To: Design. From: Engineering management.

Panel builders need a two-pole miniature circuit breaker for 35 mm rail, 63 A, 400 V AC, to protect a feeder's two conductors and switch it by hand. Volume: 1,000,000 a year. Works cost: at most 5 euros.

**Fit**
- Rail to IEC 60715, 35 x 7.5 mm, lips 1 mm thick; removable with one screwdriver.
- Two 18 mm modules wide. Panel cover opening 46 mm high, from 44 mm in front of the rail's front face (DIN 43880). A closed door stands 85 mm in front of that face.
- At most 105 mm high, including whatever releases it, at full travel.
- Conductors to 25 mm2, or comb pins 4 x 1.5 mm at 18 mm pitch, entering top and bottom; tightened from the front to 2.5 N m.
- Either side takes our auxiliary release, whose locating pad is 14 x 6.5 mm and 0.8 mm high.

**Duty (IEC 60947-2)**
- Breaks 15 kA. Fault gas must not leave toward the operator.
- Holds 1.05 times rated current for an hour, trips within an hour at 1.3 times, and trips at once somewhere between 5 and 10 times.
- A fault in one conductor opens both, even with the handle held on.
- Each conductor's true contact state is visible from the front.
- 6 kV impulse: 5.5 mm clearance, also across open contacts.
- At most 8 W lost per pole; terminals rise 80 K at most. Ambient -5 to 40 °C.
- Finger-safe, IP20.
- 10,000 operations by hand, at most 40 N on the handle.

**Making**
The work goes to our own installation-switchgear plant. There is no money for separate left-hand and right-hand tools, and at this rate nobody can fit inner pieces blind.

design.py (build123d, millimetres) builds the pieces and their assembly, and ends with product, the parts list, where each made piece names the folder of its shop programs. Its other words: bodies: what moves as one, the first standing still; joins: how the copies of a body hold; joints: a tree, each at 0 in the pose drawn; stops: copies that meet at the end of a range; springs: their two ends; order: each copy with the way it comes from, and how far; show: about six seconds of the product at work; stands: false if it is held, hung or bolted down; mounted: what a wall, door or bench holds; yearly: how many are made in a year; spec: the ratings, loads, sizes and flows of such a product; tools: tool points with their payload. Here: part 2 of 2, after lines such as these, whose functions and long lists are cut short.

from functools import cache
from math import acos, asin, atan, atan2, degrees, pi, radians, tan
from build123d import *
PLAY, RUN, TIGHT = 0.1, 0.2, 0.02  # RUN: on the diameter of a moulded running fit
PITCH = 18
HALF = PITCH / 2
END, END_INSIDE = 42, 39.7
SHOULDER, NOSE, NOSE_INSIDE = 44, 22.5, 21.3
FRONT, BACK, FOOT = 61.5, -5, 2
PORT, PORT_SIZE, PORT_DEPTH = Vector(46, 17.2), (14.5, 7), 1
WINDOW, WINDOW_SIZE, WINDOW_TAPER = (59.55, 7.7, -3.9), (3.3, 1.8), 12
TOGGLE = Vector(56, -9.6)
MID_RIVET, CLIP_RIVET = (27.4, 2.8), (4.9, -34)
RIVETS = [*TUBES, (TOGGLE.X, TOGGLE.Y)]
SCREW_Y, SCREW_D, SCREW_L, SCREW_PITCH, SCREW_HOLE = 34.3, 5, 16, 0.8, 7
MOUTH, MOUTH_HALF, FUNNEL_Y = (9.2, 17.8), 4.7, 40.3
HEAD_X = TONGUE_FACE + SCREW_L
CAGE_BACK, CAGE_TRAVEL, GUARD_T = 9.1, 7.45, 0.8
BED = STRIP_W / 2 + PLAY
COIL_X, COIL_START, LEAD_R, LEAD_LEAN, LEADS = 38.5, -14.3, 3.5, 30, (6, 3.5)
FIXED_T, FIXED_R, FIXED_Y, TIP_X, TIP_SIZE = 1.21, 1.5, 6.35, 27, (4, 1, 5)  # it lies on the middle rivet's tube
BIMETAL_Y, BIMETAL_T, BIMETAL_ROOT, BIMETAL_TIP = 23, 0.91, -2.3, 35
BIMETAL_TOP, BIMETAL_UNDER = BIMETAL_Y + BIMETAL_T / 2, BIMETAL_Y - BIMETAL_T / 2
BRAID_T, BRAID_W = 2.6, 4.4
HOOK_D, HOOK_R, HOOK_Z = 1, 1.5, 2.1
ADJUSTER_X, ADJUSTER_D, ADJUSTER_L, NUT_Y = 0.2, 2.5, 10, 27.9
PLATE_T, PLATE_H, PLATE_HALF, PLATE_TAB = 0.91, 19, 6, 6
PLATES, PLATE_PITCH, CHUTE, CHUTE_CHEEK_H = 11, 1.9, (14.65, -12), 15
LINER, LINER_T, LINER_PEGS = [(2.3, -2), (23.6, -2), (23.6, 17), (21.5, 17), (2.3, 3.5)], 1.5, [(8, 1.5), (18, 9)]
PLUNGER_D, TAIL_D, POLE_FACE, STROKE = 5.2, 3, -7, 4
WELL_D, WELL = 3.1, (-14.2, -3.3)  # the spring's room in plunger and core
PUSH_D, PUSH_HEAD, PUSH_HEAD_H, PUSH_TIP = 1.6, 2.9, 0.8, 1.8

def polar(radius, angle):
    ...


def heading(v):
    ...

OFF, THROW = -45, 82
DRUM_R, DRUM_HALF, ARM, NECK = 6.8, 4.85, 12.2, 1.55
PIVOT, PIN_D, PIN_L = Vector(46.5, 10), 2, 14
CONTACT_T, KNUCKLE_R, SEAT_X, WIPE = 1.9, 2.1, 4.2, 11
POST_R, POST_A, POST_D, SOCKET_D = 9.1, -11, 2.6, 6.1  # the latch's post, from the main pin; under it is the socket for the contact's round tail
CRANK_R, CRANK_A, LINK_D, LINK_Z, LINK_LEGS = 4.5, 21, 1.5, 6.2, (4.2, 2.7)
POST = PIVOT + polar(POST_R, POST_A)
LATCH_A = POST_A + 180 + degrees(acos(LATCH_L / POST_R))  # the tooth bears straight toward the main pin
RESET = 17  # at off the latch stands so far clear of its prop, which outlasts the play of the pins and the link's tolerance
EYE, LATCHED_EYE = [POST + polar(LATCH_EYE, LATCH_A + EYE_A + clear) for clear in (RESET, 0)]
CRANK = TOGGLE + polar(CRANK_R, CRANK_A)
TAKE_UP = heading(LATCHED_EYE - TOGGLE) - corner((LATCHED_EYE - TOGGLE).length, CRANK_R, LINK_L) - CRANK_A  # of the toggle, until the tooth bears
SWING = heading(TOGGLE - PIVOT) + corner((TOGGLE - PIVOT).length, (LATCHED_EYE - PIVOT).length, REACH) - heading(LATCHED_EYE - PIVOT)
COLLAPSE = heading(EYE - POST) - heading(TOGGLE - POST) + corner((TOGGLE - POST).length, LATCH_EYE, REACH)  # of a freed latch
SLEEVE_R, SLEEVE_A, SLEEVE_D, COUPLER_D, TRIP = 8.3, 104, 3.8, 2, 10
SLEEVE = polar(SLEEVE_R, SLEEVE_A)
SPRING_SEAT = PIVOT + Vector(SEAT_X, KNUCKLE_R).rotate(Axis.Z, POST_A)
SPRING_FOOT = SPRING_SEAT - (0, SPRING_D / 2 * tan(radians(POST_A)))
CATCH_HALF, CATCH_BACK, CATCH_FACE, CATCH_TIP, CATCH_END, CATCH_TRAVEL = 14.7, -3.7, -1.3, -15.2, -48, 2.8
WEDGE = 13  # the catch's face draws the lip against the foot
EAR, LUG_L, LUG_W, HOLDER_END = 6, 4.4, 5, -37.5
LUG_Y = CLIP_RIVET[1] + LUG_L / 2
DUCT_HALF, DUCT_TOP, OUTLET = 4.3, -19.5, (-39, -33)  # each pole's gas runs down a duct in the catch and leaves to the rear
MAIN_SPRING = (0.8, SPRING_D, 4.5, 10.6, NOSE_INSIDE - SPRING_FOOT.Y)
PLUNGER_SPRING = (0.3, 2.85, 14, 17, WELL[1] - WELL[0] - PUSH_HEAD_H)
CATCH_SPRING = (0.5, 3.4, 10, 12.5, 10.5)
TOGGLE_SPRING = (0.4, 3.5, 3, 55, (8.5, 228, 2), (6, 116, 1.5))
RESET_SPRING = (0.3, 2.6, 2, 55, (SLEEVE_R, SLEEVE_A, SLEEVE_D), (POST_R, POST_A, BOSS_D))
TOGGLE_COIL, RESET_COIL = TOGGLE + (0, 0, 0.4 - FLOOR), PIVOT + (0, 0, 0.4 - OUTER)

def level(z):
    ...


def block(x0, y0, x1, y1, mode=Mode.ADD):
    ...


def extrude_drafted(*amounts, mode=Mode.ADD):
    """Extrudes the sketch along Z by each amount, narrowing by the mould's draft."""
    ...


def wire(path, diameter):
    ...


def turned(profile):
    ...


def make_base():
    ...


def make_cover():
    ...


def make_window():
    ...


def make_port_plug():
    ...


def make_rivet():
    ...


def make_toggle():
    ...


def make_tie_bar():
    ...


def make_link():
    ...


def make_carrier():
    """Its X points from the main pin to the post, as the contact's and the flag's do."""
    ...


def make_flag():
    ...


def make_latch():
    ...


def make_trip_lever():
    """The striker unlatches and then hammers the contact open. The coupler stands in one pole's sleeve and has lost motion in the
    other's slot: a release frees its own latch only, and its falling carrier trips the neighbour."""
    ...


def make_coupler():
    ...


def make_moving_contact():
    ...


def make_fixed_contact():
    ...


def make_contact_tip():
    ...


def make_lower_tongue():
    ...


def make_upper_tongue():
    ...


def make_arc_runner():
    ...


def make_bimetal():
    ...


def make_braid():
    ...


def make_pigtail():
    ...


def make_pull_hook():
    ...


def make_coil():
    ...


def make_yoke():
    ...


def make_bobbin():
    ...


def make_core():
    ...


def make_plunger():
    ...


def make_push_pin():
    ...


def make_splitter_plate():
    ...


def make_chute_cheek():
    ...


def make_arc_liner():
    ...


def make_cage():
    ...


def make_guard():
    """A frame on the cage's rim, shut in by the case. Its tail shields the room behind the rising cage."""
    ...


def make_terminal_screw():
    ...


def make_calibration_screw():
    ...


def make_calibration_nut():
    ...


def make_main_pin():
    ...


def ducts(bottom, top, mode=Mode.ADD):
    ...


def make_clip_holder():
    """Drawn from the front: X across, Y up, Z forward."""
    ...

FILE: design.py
def make_rail_catch():
    """Drawn from the front, as its holder. Its spring lies between the two gas ducts."""
    spring_d, spring_top, root = CATCH_SPRING[1], LUG_Y + CATCH_SPRING[4], CATCH_TIP - CATCH_TRAVEL
    with BuildPart() as catch:
        with BuildSketch(level(CATCH_FACE)) as plate:
            block(-CATCH_HALF, CATCH_END, CATCH_HALF, CATCH_TIP)
            fillet(plate.vertices().group_by(Axis.Y)[0], 1)
            block(-LUG_W / 2 - 0.2, LUG_Y - LUG_L, LUG_W / 2 + 0.2, LUG_Y + CATCH_TRAVEL, mode=Mode.SUBTRACT)  # its ends meet the middle ear
            block(-spring_d / 2 - PLAY, LUG_Y, spring_d / 2 + PLAY, spring_top, mode=Mode.SUBTRACT)
            ducts(*OUTLET, Mode.SUBTRACT)
            with Locations((-HALF, CATCH_END + 3.3), (HALF, CATCH_END + 3.3)):  # eyes for a screwdriver
                RectangleRounded(7, 2.6, 1, mode=Mode.SUBTRACT)
        extrude(amount=CATCH_BACK - CATCH_FACE)
        with BuildSketch(level(CATCH_FACE)):  # walls round the ducts and the eyes
            add(plate.sketch_local)
            block(-PITCH, root, PITCH, 0, mode=Mode.SUBTRACT)
            ducts(OUTLET[0], DUCT_TOP, Mode.SUBTRACT)
            block(1.4 - CATCH_HALF, CATCH_END + 1.8, CATCH_HALF - 1.4, OUTLET[0] - 1.2, mode=Mode.SUBTRACT)
        extrude_drafted(FOOT - CATCH_FACE - RUN)
        with BuildSketch(Plane.ZY):
            Polygon((CATCH_FACE, CATCH_TIP), (CATCH_FACE, root - PLAY), (CATCH_FACE + CATCH_TRAVEL * tan(radians(WEDGE)), root - PLAY))
        extrude(amount=CATCH_HALF - PLAY, both=True)
        with BuildSketch(Plane.ZY):
            Polygon((CATCH_BACK + 2.1, CATCH_TIP), (CATCH_BACK, CATCH_TIP), (CATCH_BACK, CATCH_TIP - 2.3))  # ramp for the rail's lip
            Polygon((CATCH_BACK, -38), (CATCH_BACK, CATCH_END), (-2.7, CATCH_END), (-2.7, -END))
        extrude(amount=PITCH, both=True, mode=Mode.SUBTRACT)
        with BuildSketch(level(CATCH_FACE)):  # spring guide
            block(-0.7, spring_top - 5, 0.7, spring_top)
        extrude(amount=-1.4)
    return catch.part


def coil_spring(wire_d, outer, coils, free, fitted):
    return turned([(outer / 2 - wire_d, 0), (outer / 2, 0), (outer / 2, fitted), (outer / 2 - wire_d, fitted)])


def make_main_spring():
    return coil_spring(*MAIN_SPRING)


def make_plunger_spring():
    return coil_spring(*PLUNGER_SPRING)


def make_catch_spring():
    return coil_spring(*CATCH_SPRING)


def torsion_layout(wire_d, radius, turns, preload, *studs):
    """Angle at which the coil starts, the angle it is wound through, its pitch, and the lengths of its legs."""
    offsets = [radius + (wire_d + d) / 2 for _, _, d in studs]
    first, last = [a + way * (90 - degrees(asin(offset / r))) for (r, a, _), offset, way in zip(studs, offsets, (1, -1))]
    legs = [round((r * r - offset * offset) ** 0.5 + 0.8, 1) for (r, _, _), offset in zip(studs, offsets)]
    return first, (last - first) % 360 + 360 * turns, wire_d + 0.02, legs


def torsion_path(spring):
    first, wound, pitch, legs = torsion_layout(*spring)
    with BuildLine() as line:
        helix = Helix(pitch, pitch * wound / 360, spring[1])
        Line(helix @ 0 - helix % 0 * legs[0], helix @ 0)
        Line(helix @ 1, helix @ 1 + helix % 1 * legs[1])
    return line.wire().rotate(Axis.Z, first)


def make_toggle_spring():
    return wire(torsion_path(TOGGLE_SPRING), TOGGLE_SPRING[0])


def make_reset_spring():
    return wire(torsion_path(RESET_SPRING), RESET_SPRING[0])


# Places
POLES = [Plane((x, 0, -CATCH_END), x_dir=(0, -1, 0), z_dir=(-1, 0, 0)).location for x in (-HALF, HALF)]
MIDDLE = POLES[0] * Pos(0, 0, -HALF)
UPRIGHT, FORWARD = Rot(-90, 0, 0), Rot(0, 90, 0)
TERMINALS = [pole * Rot(flip, 0, 0) * Pos(0, SCREW_Y) for pole in POLES for flip in (0, 180)]
SOLENOID = Pos(COIL_X, 0) * UPRIGHT
CATCH_SPRING_AT = Vector(CATCH_BACK + CATCH_SPRING[1] / 2, LUG_Y)


def in_poles(piece, *places):
    return [pole * place * piece for pole in POLES for place in places or [Pos()]]


if __name__ == "__main__":
    rivet, plug, cage, guard, screw = make_rivet(), make_port_plug(), make_cage(), make_guard(), make_terminal_screw()
    plates = [Pos(CHUTE[0] + (k - PLATES // 2) * PLATE_PITCH, CHUTE[1]) * FORWARD for k in range(PLATES)]
    assembly = Compound(children=[
        *in_poles(make_base()),  # Base
        *in_poles(make_cover()),  # Cover
        *in_poles(make_window(), Pos(WINDOW) * FORWARD),  # Window
        *[MIDDLE * Pos(PORT) * Rot(flip, 0, 0) * Pos(0, 0, PITCH - PORT_DEPTH) * plug for flip in (0, 180)],  # Port plug
        *[MIDDLE * Pos(at) * rivet for at in RIVETS],  # Rivet
        *in_poles(make_toggle(), Location(TOGGLE, OFF)),  # Toggle
        MIDDLE * Location(TOGGLE + polar(ARM, OFF), OFF) * make_tie_bar(),  # Tie bar-1
        *in_poles(make_toggle_spring(), Pos(TOGGLE_COIL)),  # Toggle spring
        *in_poles(make_link(), Location(CRANK + (0, 0, LINK_Z), heading(EYE - CRANK))),  # Link
        *in_poles(make_main_pin(), Pos(PIVOT - (0, 0, PIN_L / 2))),  # Main pin
        *in_poles(make_carrier(), Location(PIVOT, POST_A)),  # Carrier
        *in_poles(make_flag(), Location(PIVOT, POST_A)),  # Flag
        *in_poles(make_latch(), Location(POST, LATCH_A + RESET)),  # Latch
        *in_poles(make_trip_lever(), Pos(PIVOT)),  # Trip lever
        *in_poles(make_reset_spring(), Pos(RESET_COIL)),  # Reset spring
        MIDDLE * Pos(PIVOT + SLEEVE) * make_coupler(),  # Coupler-1
        *in_poles(make_moving_contact(), Location(PIVOT, POST_A)),  # Moving contact
        *in_poles(make_main_spring(), Pos(SPRING_FOOT) * UPRIGHT),  # Main spring
        *in_poles(make_braid(), Pos(0, 0, -(CONTACT_T + BRAID_W) / 2)),  # Braid
        *in_poles(make_pigtail()),  # Pigtail
        *in_poles(make_bimetal(), Pos(0, BIMETAL_Y)),  # Bimetal
        *in_poles(make_pull_hook(), Pos(0, 0, HOOK_Z)),  # Pull hook
        *in_poles(make_upper_tongue()),  # Upper tongue
        *in_poles(make_arc_runner()),  # Arc runner
        *in_poles(make_calibration_screw(), Pos(ADJUSTER_X, BIMETAL_TOP + ADJUSTER_L) * UPRIGHT),  # Calibration screw
        *in_poles(make_calibration_nut(), Pos(ADJUSTER_X, NUT_Y) * UPRIGHT),  # Calibration nut
        *in_poles(make_fixed_contact()),  # Fixed contact
        *in_poles(make_contact_tip(), Pos(TIP_X, FIXED_Y + (FIXED_T + TIP_SIZE[1]) / 2)),  # Contact tip
        *in_poles(make_coil(), SOLENOID * Rot(0, 0, 180)),  # Coil
        *in_poles(make_lower_tongue()),  # Lower tongue
        *in_poles(make_yoke()),  # Yoke
        *in_poles(make_bobbin(), SOLENOID),  # Bobbin
        *in_poles(make_core(), SOLENOID),  # Core
        *in_poles(make_plunger(), SOLENOID),  # Plunger
        *in_poles(make_push_pin(), SOLENOID),  # Push pin
        *in_poles(make_plunger_spring(), SOLENOID * Pos(0, 0, WELL[0] + PUSH_HEAD_H)),  # Plunger spring
        *in_poles(make_splitter_plate(), *plates),  # Splitter plate
        *in_poles(make_chute_cheek(), *[Pos(*CHUTE, side * (PLATE_HALF + 0.5)) for side in (-1, 1)]),  # Chute cheek
        *in_poles(make_arc_liner(), *[Pos(0, 0, side * (BED + LINER_T / 2)) for side in (-1, 1)]),  # Arc liner
        *[terminal * UPRIGHT * cage for terminal in TERMINALS],  # Cage
        *[terminal * UPRIGHT * guard for terminal in TERMINALS],  # Guard
        *[terminal * Pos(HEAD_X, 0) * FORWARD * Rot(0, 0, 30) * screw for terminal in TERMINALS],  # Terminal screw
        MIDDLE * FORWARD * make_clip_holder(),  # Clip holder-1
        MIDDLE * FORWARD * make_rail_catch(),  # Rail catch-1
        MIDDLE * Pos(CATCH_SPRING_AT) * UPRIGHT * make_catch_spring(),  # Catch spring-1
    ])


ACROSS, AHEAD, UP = (-1, 0, 0), (0, -1, 0), (0, 0, 1)  # a pole's Z, X and Y in the product
BEHIND, DOWN, RIGHT = (0, 1, 0), (0, 0, -1), (1, 0, 0)


def at(n, *point):
    """A point of pole n in the product's frame."""
    return list((POLES[n - 1] * Pos(*point)).position)


def copies(n, *names):
    return [f"{name}-{n}" for name in names]


def put(names, way=ACROSS, travel=25):
    return {"put": names, "from": way, "travel": travel}


def hinge(name, on, point, **more):
    return {"name": name, "type": "hinge", "on": on, "moves": name, "at": point, "axis": ACROSS, **more}


def slide(name, axis, travel, **more):
    return {"name": name, "type": "slide", "on": "frame", "moves": name, "axis": axis, "range": [0, travel], **more}


def leg_tip(n, centre, spring, end):
    return at(n, centre + torsion_path(spring) @ end)


def terminal(n, k):
    """Terminal k, in pole n."""
    cage, guard, screw = copies(k, "Cage", "Guard", "Terminal screw")
    axis = list(TERMINALS[k - 1].position)
    return {
        "bodies": {f"screw {k}": [screw], f"cage {k}": [cage, guard]},
        "joints": [{**hinge(f"screw {k}", "frame", axis), "axis": BEHIND, "range": [0, 360 * CAGE_TRAVEL / SCREW_PITCH]},
                   slide(f"cage {k}", AHEAD, CAGE_TRAVEL, at=axis)],
        "couples": [{"follows": f"cage {k}", "drive": f"screw {k}", "ratio": SCREW_PITCH / 360, "between": [cage, screw]}],
        "order": [{"group": f"terminal {k}", "steps": [{"put": [cage]}, put([guard], UP if k % 2 else DOWN, 10), put([screw], AHEAD)]}],
    }


def pole(n):
    def c(name):
        return f"{name}-{n}"

    upper, lower = 2 * n - 1, 2 * n
    plates = [f"Splitter plate-{(n - 1) * PLATES + k + 1}" for k in range(PLATES)]
    cheeks, liners = [[f"{name}-{k}" for k in (upper, lower)] for name in ("Chute cheek", "Arc liner")]
    carrier, link, latch, trip, contact, plunger, bimetal = [
        f"{name} {n}" for name in ("carrier", "link", "latch", "trip", "contact", "plunger", "bimetal")]
    return {
        "bodies": {link: [c("Link")], carrier: copies(n, "Carrier", "Flag"), latch: [c("Latch")], contact: [c("Moving contact")],
                   trip: [c("Trip lever"), *(["Coupler-1"] if n == 1 else [])], plunger: copies(n, "Plunger", "Push pin"), bimetal: [c("Pull hook")]},
        "joins": [[c(a), c(b), how] for a, b, how in (
            ("Window", "Base", "glue"), ("Main pin", "Base", "press"), ("Flag", "Carrier", "press"),
            ("Coil", "Fixed contact", "weld"), ("Coil", "Lower tongue", "weld"),  # resistance welds
            ("Arc runner", "Bimetal", "weld"), ("Braid", "Moving contact", "weld"),  # resistance welds
            ("Pull hook", "Bimetal", "weld"),  # laser weld
            # silver brazes, heated between electrodes so that the bimetal keeps its temper
            ("Contact tip", "Fixed contact", "solder"), ("Pigtail", "Upper tongue", "solder"), ("Pigtail", "Bimetal", "solder"),
            ("Braid", "Bimetal", "solder"))]
        + [[plate, cheek, "press"] for plate in plates for cheek in cheeks]  # holds the stack until the case shuts it in
        + [[liners[1], c("Cover"), "glue"], ["Tie bar-1", c("Toggle"), "snap"]],  # a dab, for turning the cover over
        "joints": [hinge(link, "toggle", at(n, CRANK)),
                   hinge(carrier, "frame", at(n, PIVOT), range=[0, SWING], after=LATCHED),  # play and flexing take 5 degrees off it
                   hinge(latch, carrier, at(n, POST), range=[-COLLAPSE, 0], after=TRIPPED),
                   hinge(trip, carrier, at(n, PIVOT), range=[-TRIP, 0]),
                   hinge(contact, carrier, at(n, POST), range=[-WIPE, 0]),
                   # the current's heat curves the whole strip; its hook then lifts the trip lever, as the push pin does
                   hinge(bimetal, "frame", at(n, 10, BIMETAL_Y), range=[0, 5], flexes=c("Bimetal"), holds_by="load"),
                   slide(plunger, UP, STROKE, at=at(n, COIL_X, POLE_FACE))],
        "loops": [{"between": [link, latch], "at": at(n, EYE), "axis": ACROSS}],
        "followers": [{"joint": contact, "between": copies(n, "Moving contact", "Contact tip"), "toward": 1}],
        "stops": [{"joint": "toggle", "at": THROW, "between": copies(n, "Toggle", "Base")},
                  {"joint": "toggle", "at": 0, "between": copies(n, "Toggle", "Base")},
                  {"joint": latch, "at": 0, "between": copies(n, "Latch", "Carrier")},
                  {"joint": carrier, "at": 0, "between": copies(n, "Carrier", "Base")},
                  {"joint": trip, "at": -TRIP, "between": copies(n, "Trip lever", "Carrier")},
                  {"joint": plunger, "at": STROKE, "between": copies(n, "Plunger", "Core")}],
        "slings": [[c("Braid"), "frame", contact]],  # its upper end goes with the bimetal's tip, and it never comes taut
        "springs": [
            {"copy": c("Main spring"), "from": [contact, at(n, SPRING_FOOT)], "to": ["frame", at(n, SPRING_SEAT.X, NOSE_INSIDE)]},
            {"copy": c("Plunger spring"), "from": [plunger, at(n, COIL_X, WELL[0] + PUSH_HEAD_H)], "to": ["frame", at(n, COIL_X, WELL[1])]},
            {"copy": c("Toggle spring"), "from": ["frame", leg_tip(n, TOGGLE_COIL, TOGGLE_SPRING, 0)],
             "to": ["toggle", leg_tip(n, TOGGLE_COIL, TOGGLE_SPRING, 1)]},
            {"copy": c("Reset spring"), "from": [trip, leg_tip(n, RESET_COIL, RESET_SPRING, 0)], "to": [carrier, leg_tip(n, RESET_COIL, RESET_SPRING, 1)]}],
        "order": [
            {"group": f"striker {n}", "steps": [{"put": [c("Bobbin")]}, *[put([c(name)], UP) for name in ("Plunger", "Push pin", "Plunger spring", "Core")]]},
            {"group": f"magnetic release {n}", "steps": [
                {"put": [c("Fixed contact")]}, put([c("Contact tip")], UP), put([c("Coil")], AHEAD), put([c("Lower tongue")], DOWN),
                put([f"@striker {n}"], UP, 35), put([c("Yoke")], AHEAD), put([f"@terminal {lower}"], DOWN)]},
            {"group": f"thermal release {n}", "steps": [
                {"put": [c("Bimetal")]}, put([c("Arc runner")], DOWN), put([c("Pull hook")], DOWN), put([c("Pigtail")], UP), put([c("Upper tongue")], UP),
                put([c("Braid")], RIGHT), put([c("Moving contact")], DOWN), put([f"@terminal {upper}"], UP)]},
            # built in a nest, where the reset spring is wound on in the open and the main spring is pressed onto its tang
            {"group": f"mechanism {n}", "steps": [
                {"put": [f"@thermal release {n}"]}, put([c("Carrier")], list(Vector(at(n, POST)) - Vector(at(n, PIVOT)))), put([c("Main pin")]),
                put([c("Trip lever")]), put([c("Reset spring")], RIGHT), put([c("Flag")], RIGHT), put([c("Latch")]), put([c("Main spring")], UP)]},
            {"group": f"arc chute {n}", "steps": [{"put": cheeks[:1]}, put(plates), put(cheeks[1:])]},
            # the screw is set through the shut case, a turn at most, and locked with lacquer; it has no joint here
            {"group": f"adjuster {n}", "steps": [{"put": [c("Calibration nut")]}, put([c("Calibration screw")], UP)]},
            {"group": f"lid {n}", "steps": [{"put": [c("Cover")]}, put(liners[1:], RIGHT)]},
            # the toggle spring goes in slack; its long leg, which stands out from under the drum, is then hooked behind the base's stud
            {"group": f"pole {n}", "steps": [
                {"put": [c("Base")]}, put([c("Window")], AHEAD), put([liners[0], c("Toggle spring")]), put([c("Toggle")]),
                *[put([f"@{name} {n}"]) for name in ("arc chute", "magnetic release", "mechanism", "adjuster")], put([c("Link")]), put([f"@lid {n}"])]}],
    }


def merged(*parts):
    whole = {}
    for part in parts:
        for key, value in part.items():
            whole[key] = {**whole.get(key, {}), **value} if isinstance(value, dict) else whole.get(key, []) + value
    return whole


def made(material, finish, *names, **more):
    return {name: {"folder": name.lower().replace(" ", "_"), "material": material, "finish": finish, **more} for name in names}


LATCHED, OPEN = {"latch 1": -RESET, "latch 2": -RESET}, {"carrier 1": 0, "carrier 2": 0}
TRIPPED = {"trip 1": -TRIP, "trip 2": -TRIP, **OPEN}
SWITCH_ON = [{"move": {"toggle": TAKE_UP, **OPEN}, "seconds": 0.2}, {"move": {"toggle": THROW, **LATCHED}, "seconds": 1.2}]
CATCH_SEAT = at(1, CATCH_SPRING_AT - (0, 0, HALF))
RIVET_NAMES = [f"Rivet-{k + 1}" for k in range(len(RIVETS))]
product = {
    "name": "Two-pole miniature circuit breaker, 63 A",
    "yearly": 1000000,
    "pieces": {
        **made("PA6-GF30 V0", "#d9dadb plastic", "Base", "Cover"),
        **made("PA6-GF30 V0", "#1f62b4 plastic", "Toggle"),
        **made("PA6 V0", "#1f62b4 plastic", "Tie bar"),
        **made("PA6-GF30 V0", "#1c54a6 plastic", "Clip holder"),
        **made("PA6 V0", "#1c54a6 plastic", "Rail catch"),
        **made("PA6 V0", "#a3bd8c plastic", "Guard"),
        **made("TPE", "#a3bd8c plastic", "Port plug"),
        **made("PC V0", "clear", "Window"),
        **made("PBT-GF30 V0", "#c0281e plastic", "Carrier"),
        **made("PBT-GF30 V0", "#3f8f62 plastic", "Flag"),
        **made("PBT-GF30 V0", "#e8e0c8 plastic", "Trip lever", "Coupler", "Bobbin"),
        **made("PPS-GF40", "#6b5237 plastic", "Latch"),
        **made("PA6-GF30 V0", "#8c3b30 plastic", "Chute cheek"),
        **made("ceramic steatite", "ceramic steatite", "Arc liner"),
        **made("copper ETP", "silver", "Moving contact", "Fixed contact"),
        **made("copper ETP", "tin", "Upper tongue", "Lower tongue"),
        **made("copper ETP", "copper", "Coil"),
        **made("silver contact AgSnO2", "silver", "Contact tip"),
        **made("bimetal strip steel", "stainless steel", "Bimetal"),  # copper-cored grade, 0.11 ohm mm2/m, for direct heating
        **made("steel C45", "zinc steel", "Cage"),
        **made("steel DC01", "zinc steel", "Yoke"),
        **made("steel DC01", "nickel", "Splitter plate"),
        **made("structural steel S355", "copper", "Arc runner"),
        **made("cold-heading steel C10C", "zinc steel", "Core", "Plunger"),
        **made("cold-heading steel C10C", "zinc steel", "Rivet", set=True),
        **made("brass C260", "brass", "Push pin"),
        **made("stainless steel 304", "stainless steel", "Link", "Pull hook"),  # hard-drawn wire
        **made("spring steel", "spring steel", "Main spring", "Plunger spring", "Catch spring", "Toggle spring", "Reset spring"),
        "Braid": {"bought": "flexible copper braid 8 mm2 of 0.05 strands, ends compacted", "material": "copper", "finish": "copper", "grams": 1.6},
        "Pigtail": {"bought": "flat flexible copper braid 8 mm2, ends compacted", "material": "copper", "finish": "copper", "grams": 1.1},
        "Terminal screw": {"bought": f"ISO7045 M{SCREW_D}x{SCREW_L}"},
        "Calibration screw": {"bought": f"ISO4026 M{ADJUSTER_D}x{ADJUSTER_L}"},
        "Calibration nut": {"bought": f"ISO4032 M{ADJUSTER_D}"},
        "Main pin": {"bought": f"ISO2338 {PIN_D}x{PIN_L}"},
    },
    **merged(
        {"bodies": {"frame": ["Base-1"], "toggle": ["Toggle-1", "Toggle-2", "Tie bar-1"], "catch": ["Rail catch-1"]},
         "joints": [hinge("toggle", "frame", at(1, TOGGLE), range=[0, THROW], after=TRIPPED), slide("catch", DOWN, CATCH_TRAVEL, at=CATCH_SEAT)],
         "stops": [{"joint": "catch", "at": CATCH_TRAVEL, "between": ["Rail catch-1", "Clip holder-1"]}],
         "springs": [{"copy": "Catch spring-1", "from": ["frame", CATCH_SEAT], "to": ["catch", list(Vector(CATCH_SEAT) + (0, 0, CATCH_SPRING[4]))]}]},
        *[terminal((k + 1) // 2, k) for k in (1, 2, 3, 4)], pole(1), pole(2),
        {"joins": [["Port plug-1", "Cover-1", "snap"], ["Port plug-2", "Base-2", "snap"]]
         + [[name, shell, "stake"] for name, place in zip(RIVET_NAMES, RIVETS)
            for shell in (["Clip holder-1"] if place == CLIP_RIVET else ["Cover-1", "Base-2"])],
         "order": [{"group": "rail clip", "steps": [{"put": ["Rail catch-1"]}, put(["Catch spring-1"], DOWN, 6), put(["Clip holder-1"], BEHIND)]},
                   {"put": ["@pole 2"]}, put(["Coupler-1"]), put(["@pole 1"]), put(["@rail clip"], BEHIND),
                   put(RIVET_NAMES, travel=45), put(["Port plug-1"]), put(["Port plug-2"], RIGHT), put(["Tie bar-1"], (0, -1, -1))]}),
    "show": [*SWITCH_ON,
             {"move": {"toggle": THROW, **LATCHED, "plunger 1": 1.7, "trip 1": -TRIP}, "seconds": 0.5},  # a short circuit in one pole
             # its carrier is knocked back, and trips the other pole
             {"move": {"toggle": THROW, "latch 2": -RESET, "carrier 1": SWING - TRIP, "plunger 1": 3, "trip 2": -TRIP}, "seconds": 0.3},
             {"move": {"toggle": THROW, **OPEN, "plunger 1": STROKE}, "seconds": 0.4},  # both open, though the bar is still up
             {"move": {"toggle": 0, **OPEN, "plunger 1": 0}, "seconds": 0.8},
             {"move": {"toggle": 0, **OPEN, "trip 1": 0, "trip 2": 0}, "seconds": 0.3},  # the props drop under the teeth again
             *SWITCH_ON,
             {"move": {"toggle": TAKE_UP, **LATCHED}, "seconds": 0.8},  # switched off by hand
             {"move": {"toggle": 0, **OPEN}, "seconds": 0.1}],
    "stands": False,
    "mounted": ["Base-1", "Cover-1", "Base-2", "Cover-2"],
    "spec": {"volts": 400, "amps": 63, "hz": 50, "ka": 15, "bil_kv": 6, "watts_lost": 13, "ip": 20, "size": [36, 74, 90], "grams": 240,
             "mates": [[f"Base-{n}", "DIN foot", at(n, 0, 0), AHEAD] for n in (1, 2)]
             + [[f"Cage-{2 * n - 1}", "comb terminal", at(n, sum(MOUTH) / 2, END), UP] for n in (1, 2)],
             "work": [{"drive": "toggle", "by": "finger", "out": "carrier 1", "travel": 25}],
             "swap": {"pull": AHEAD, "grip": "Base-1", "release": "catch", "live": False, "tools": True}},
}
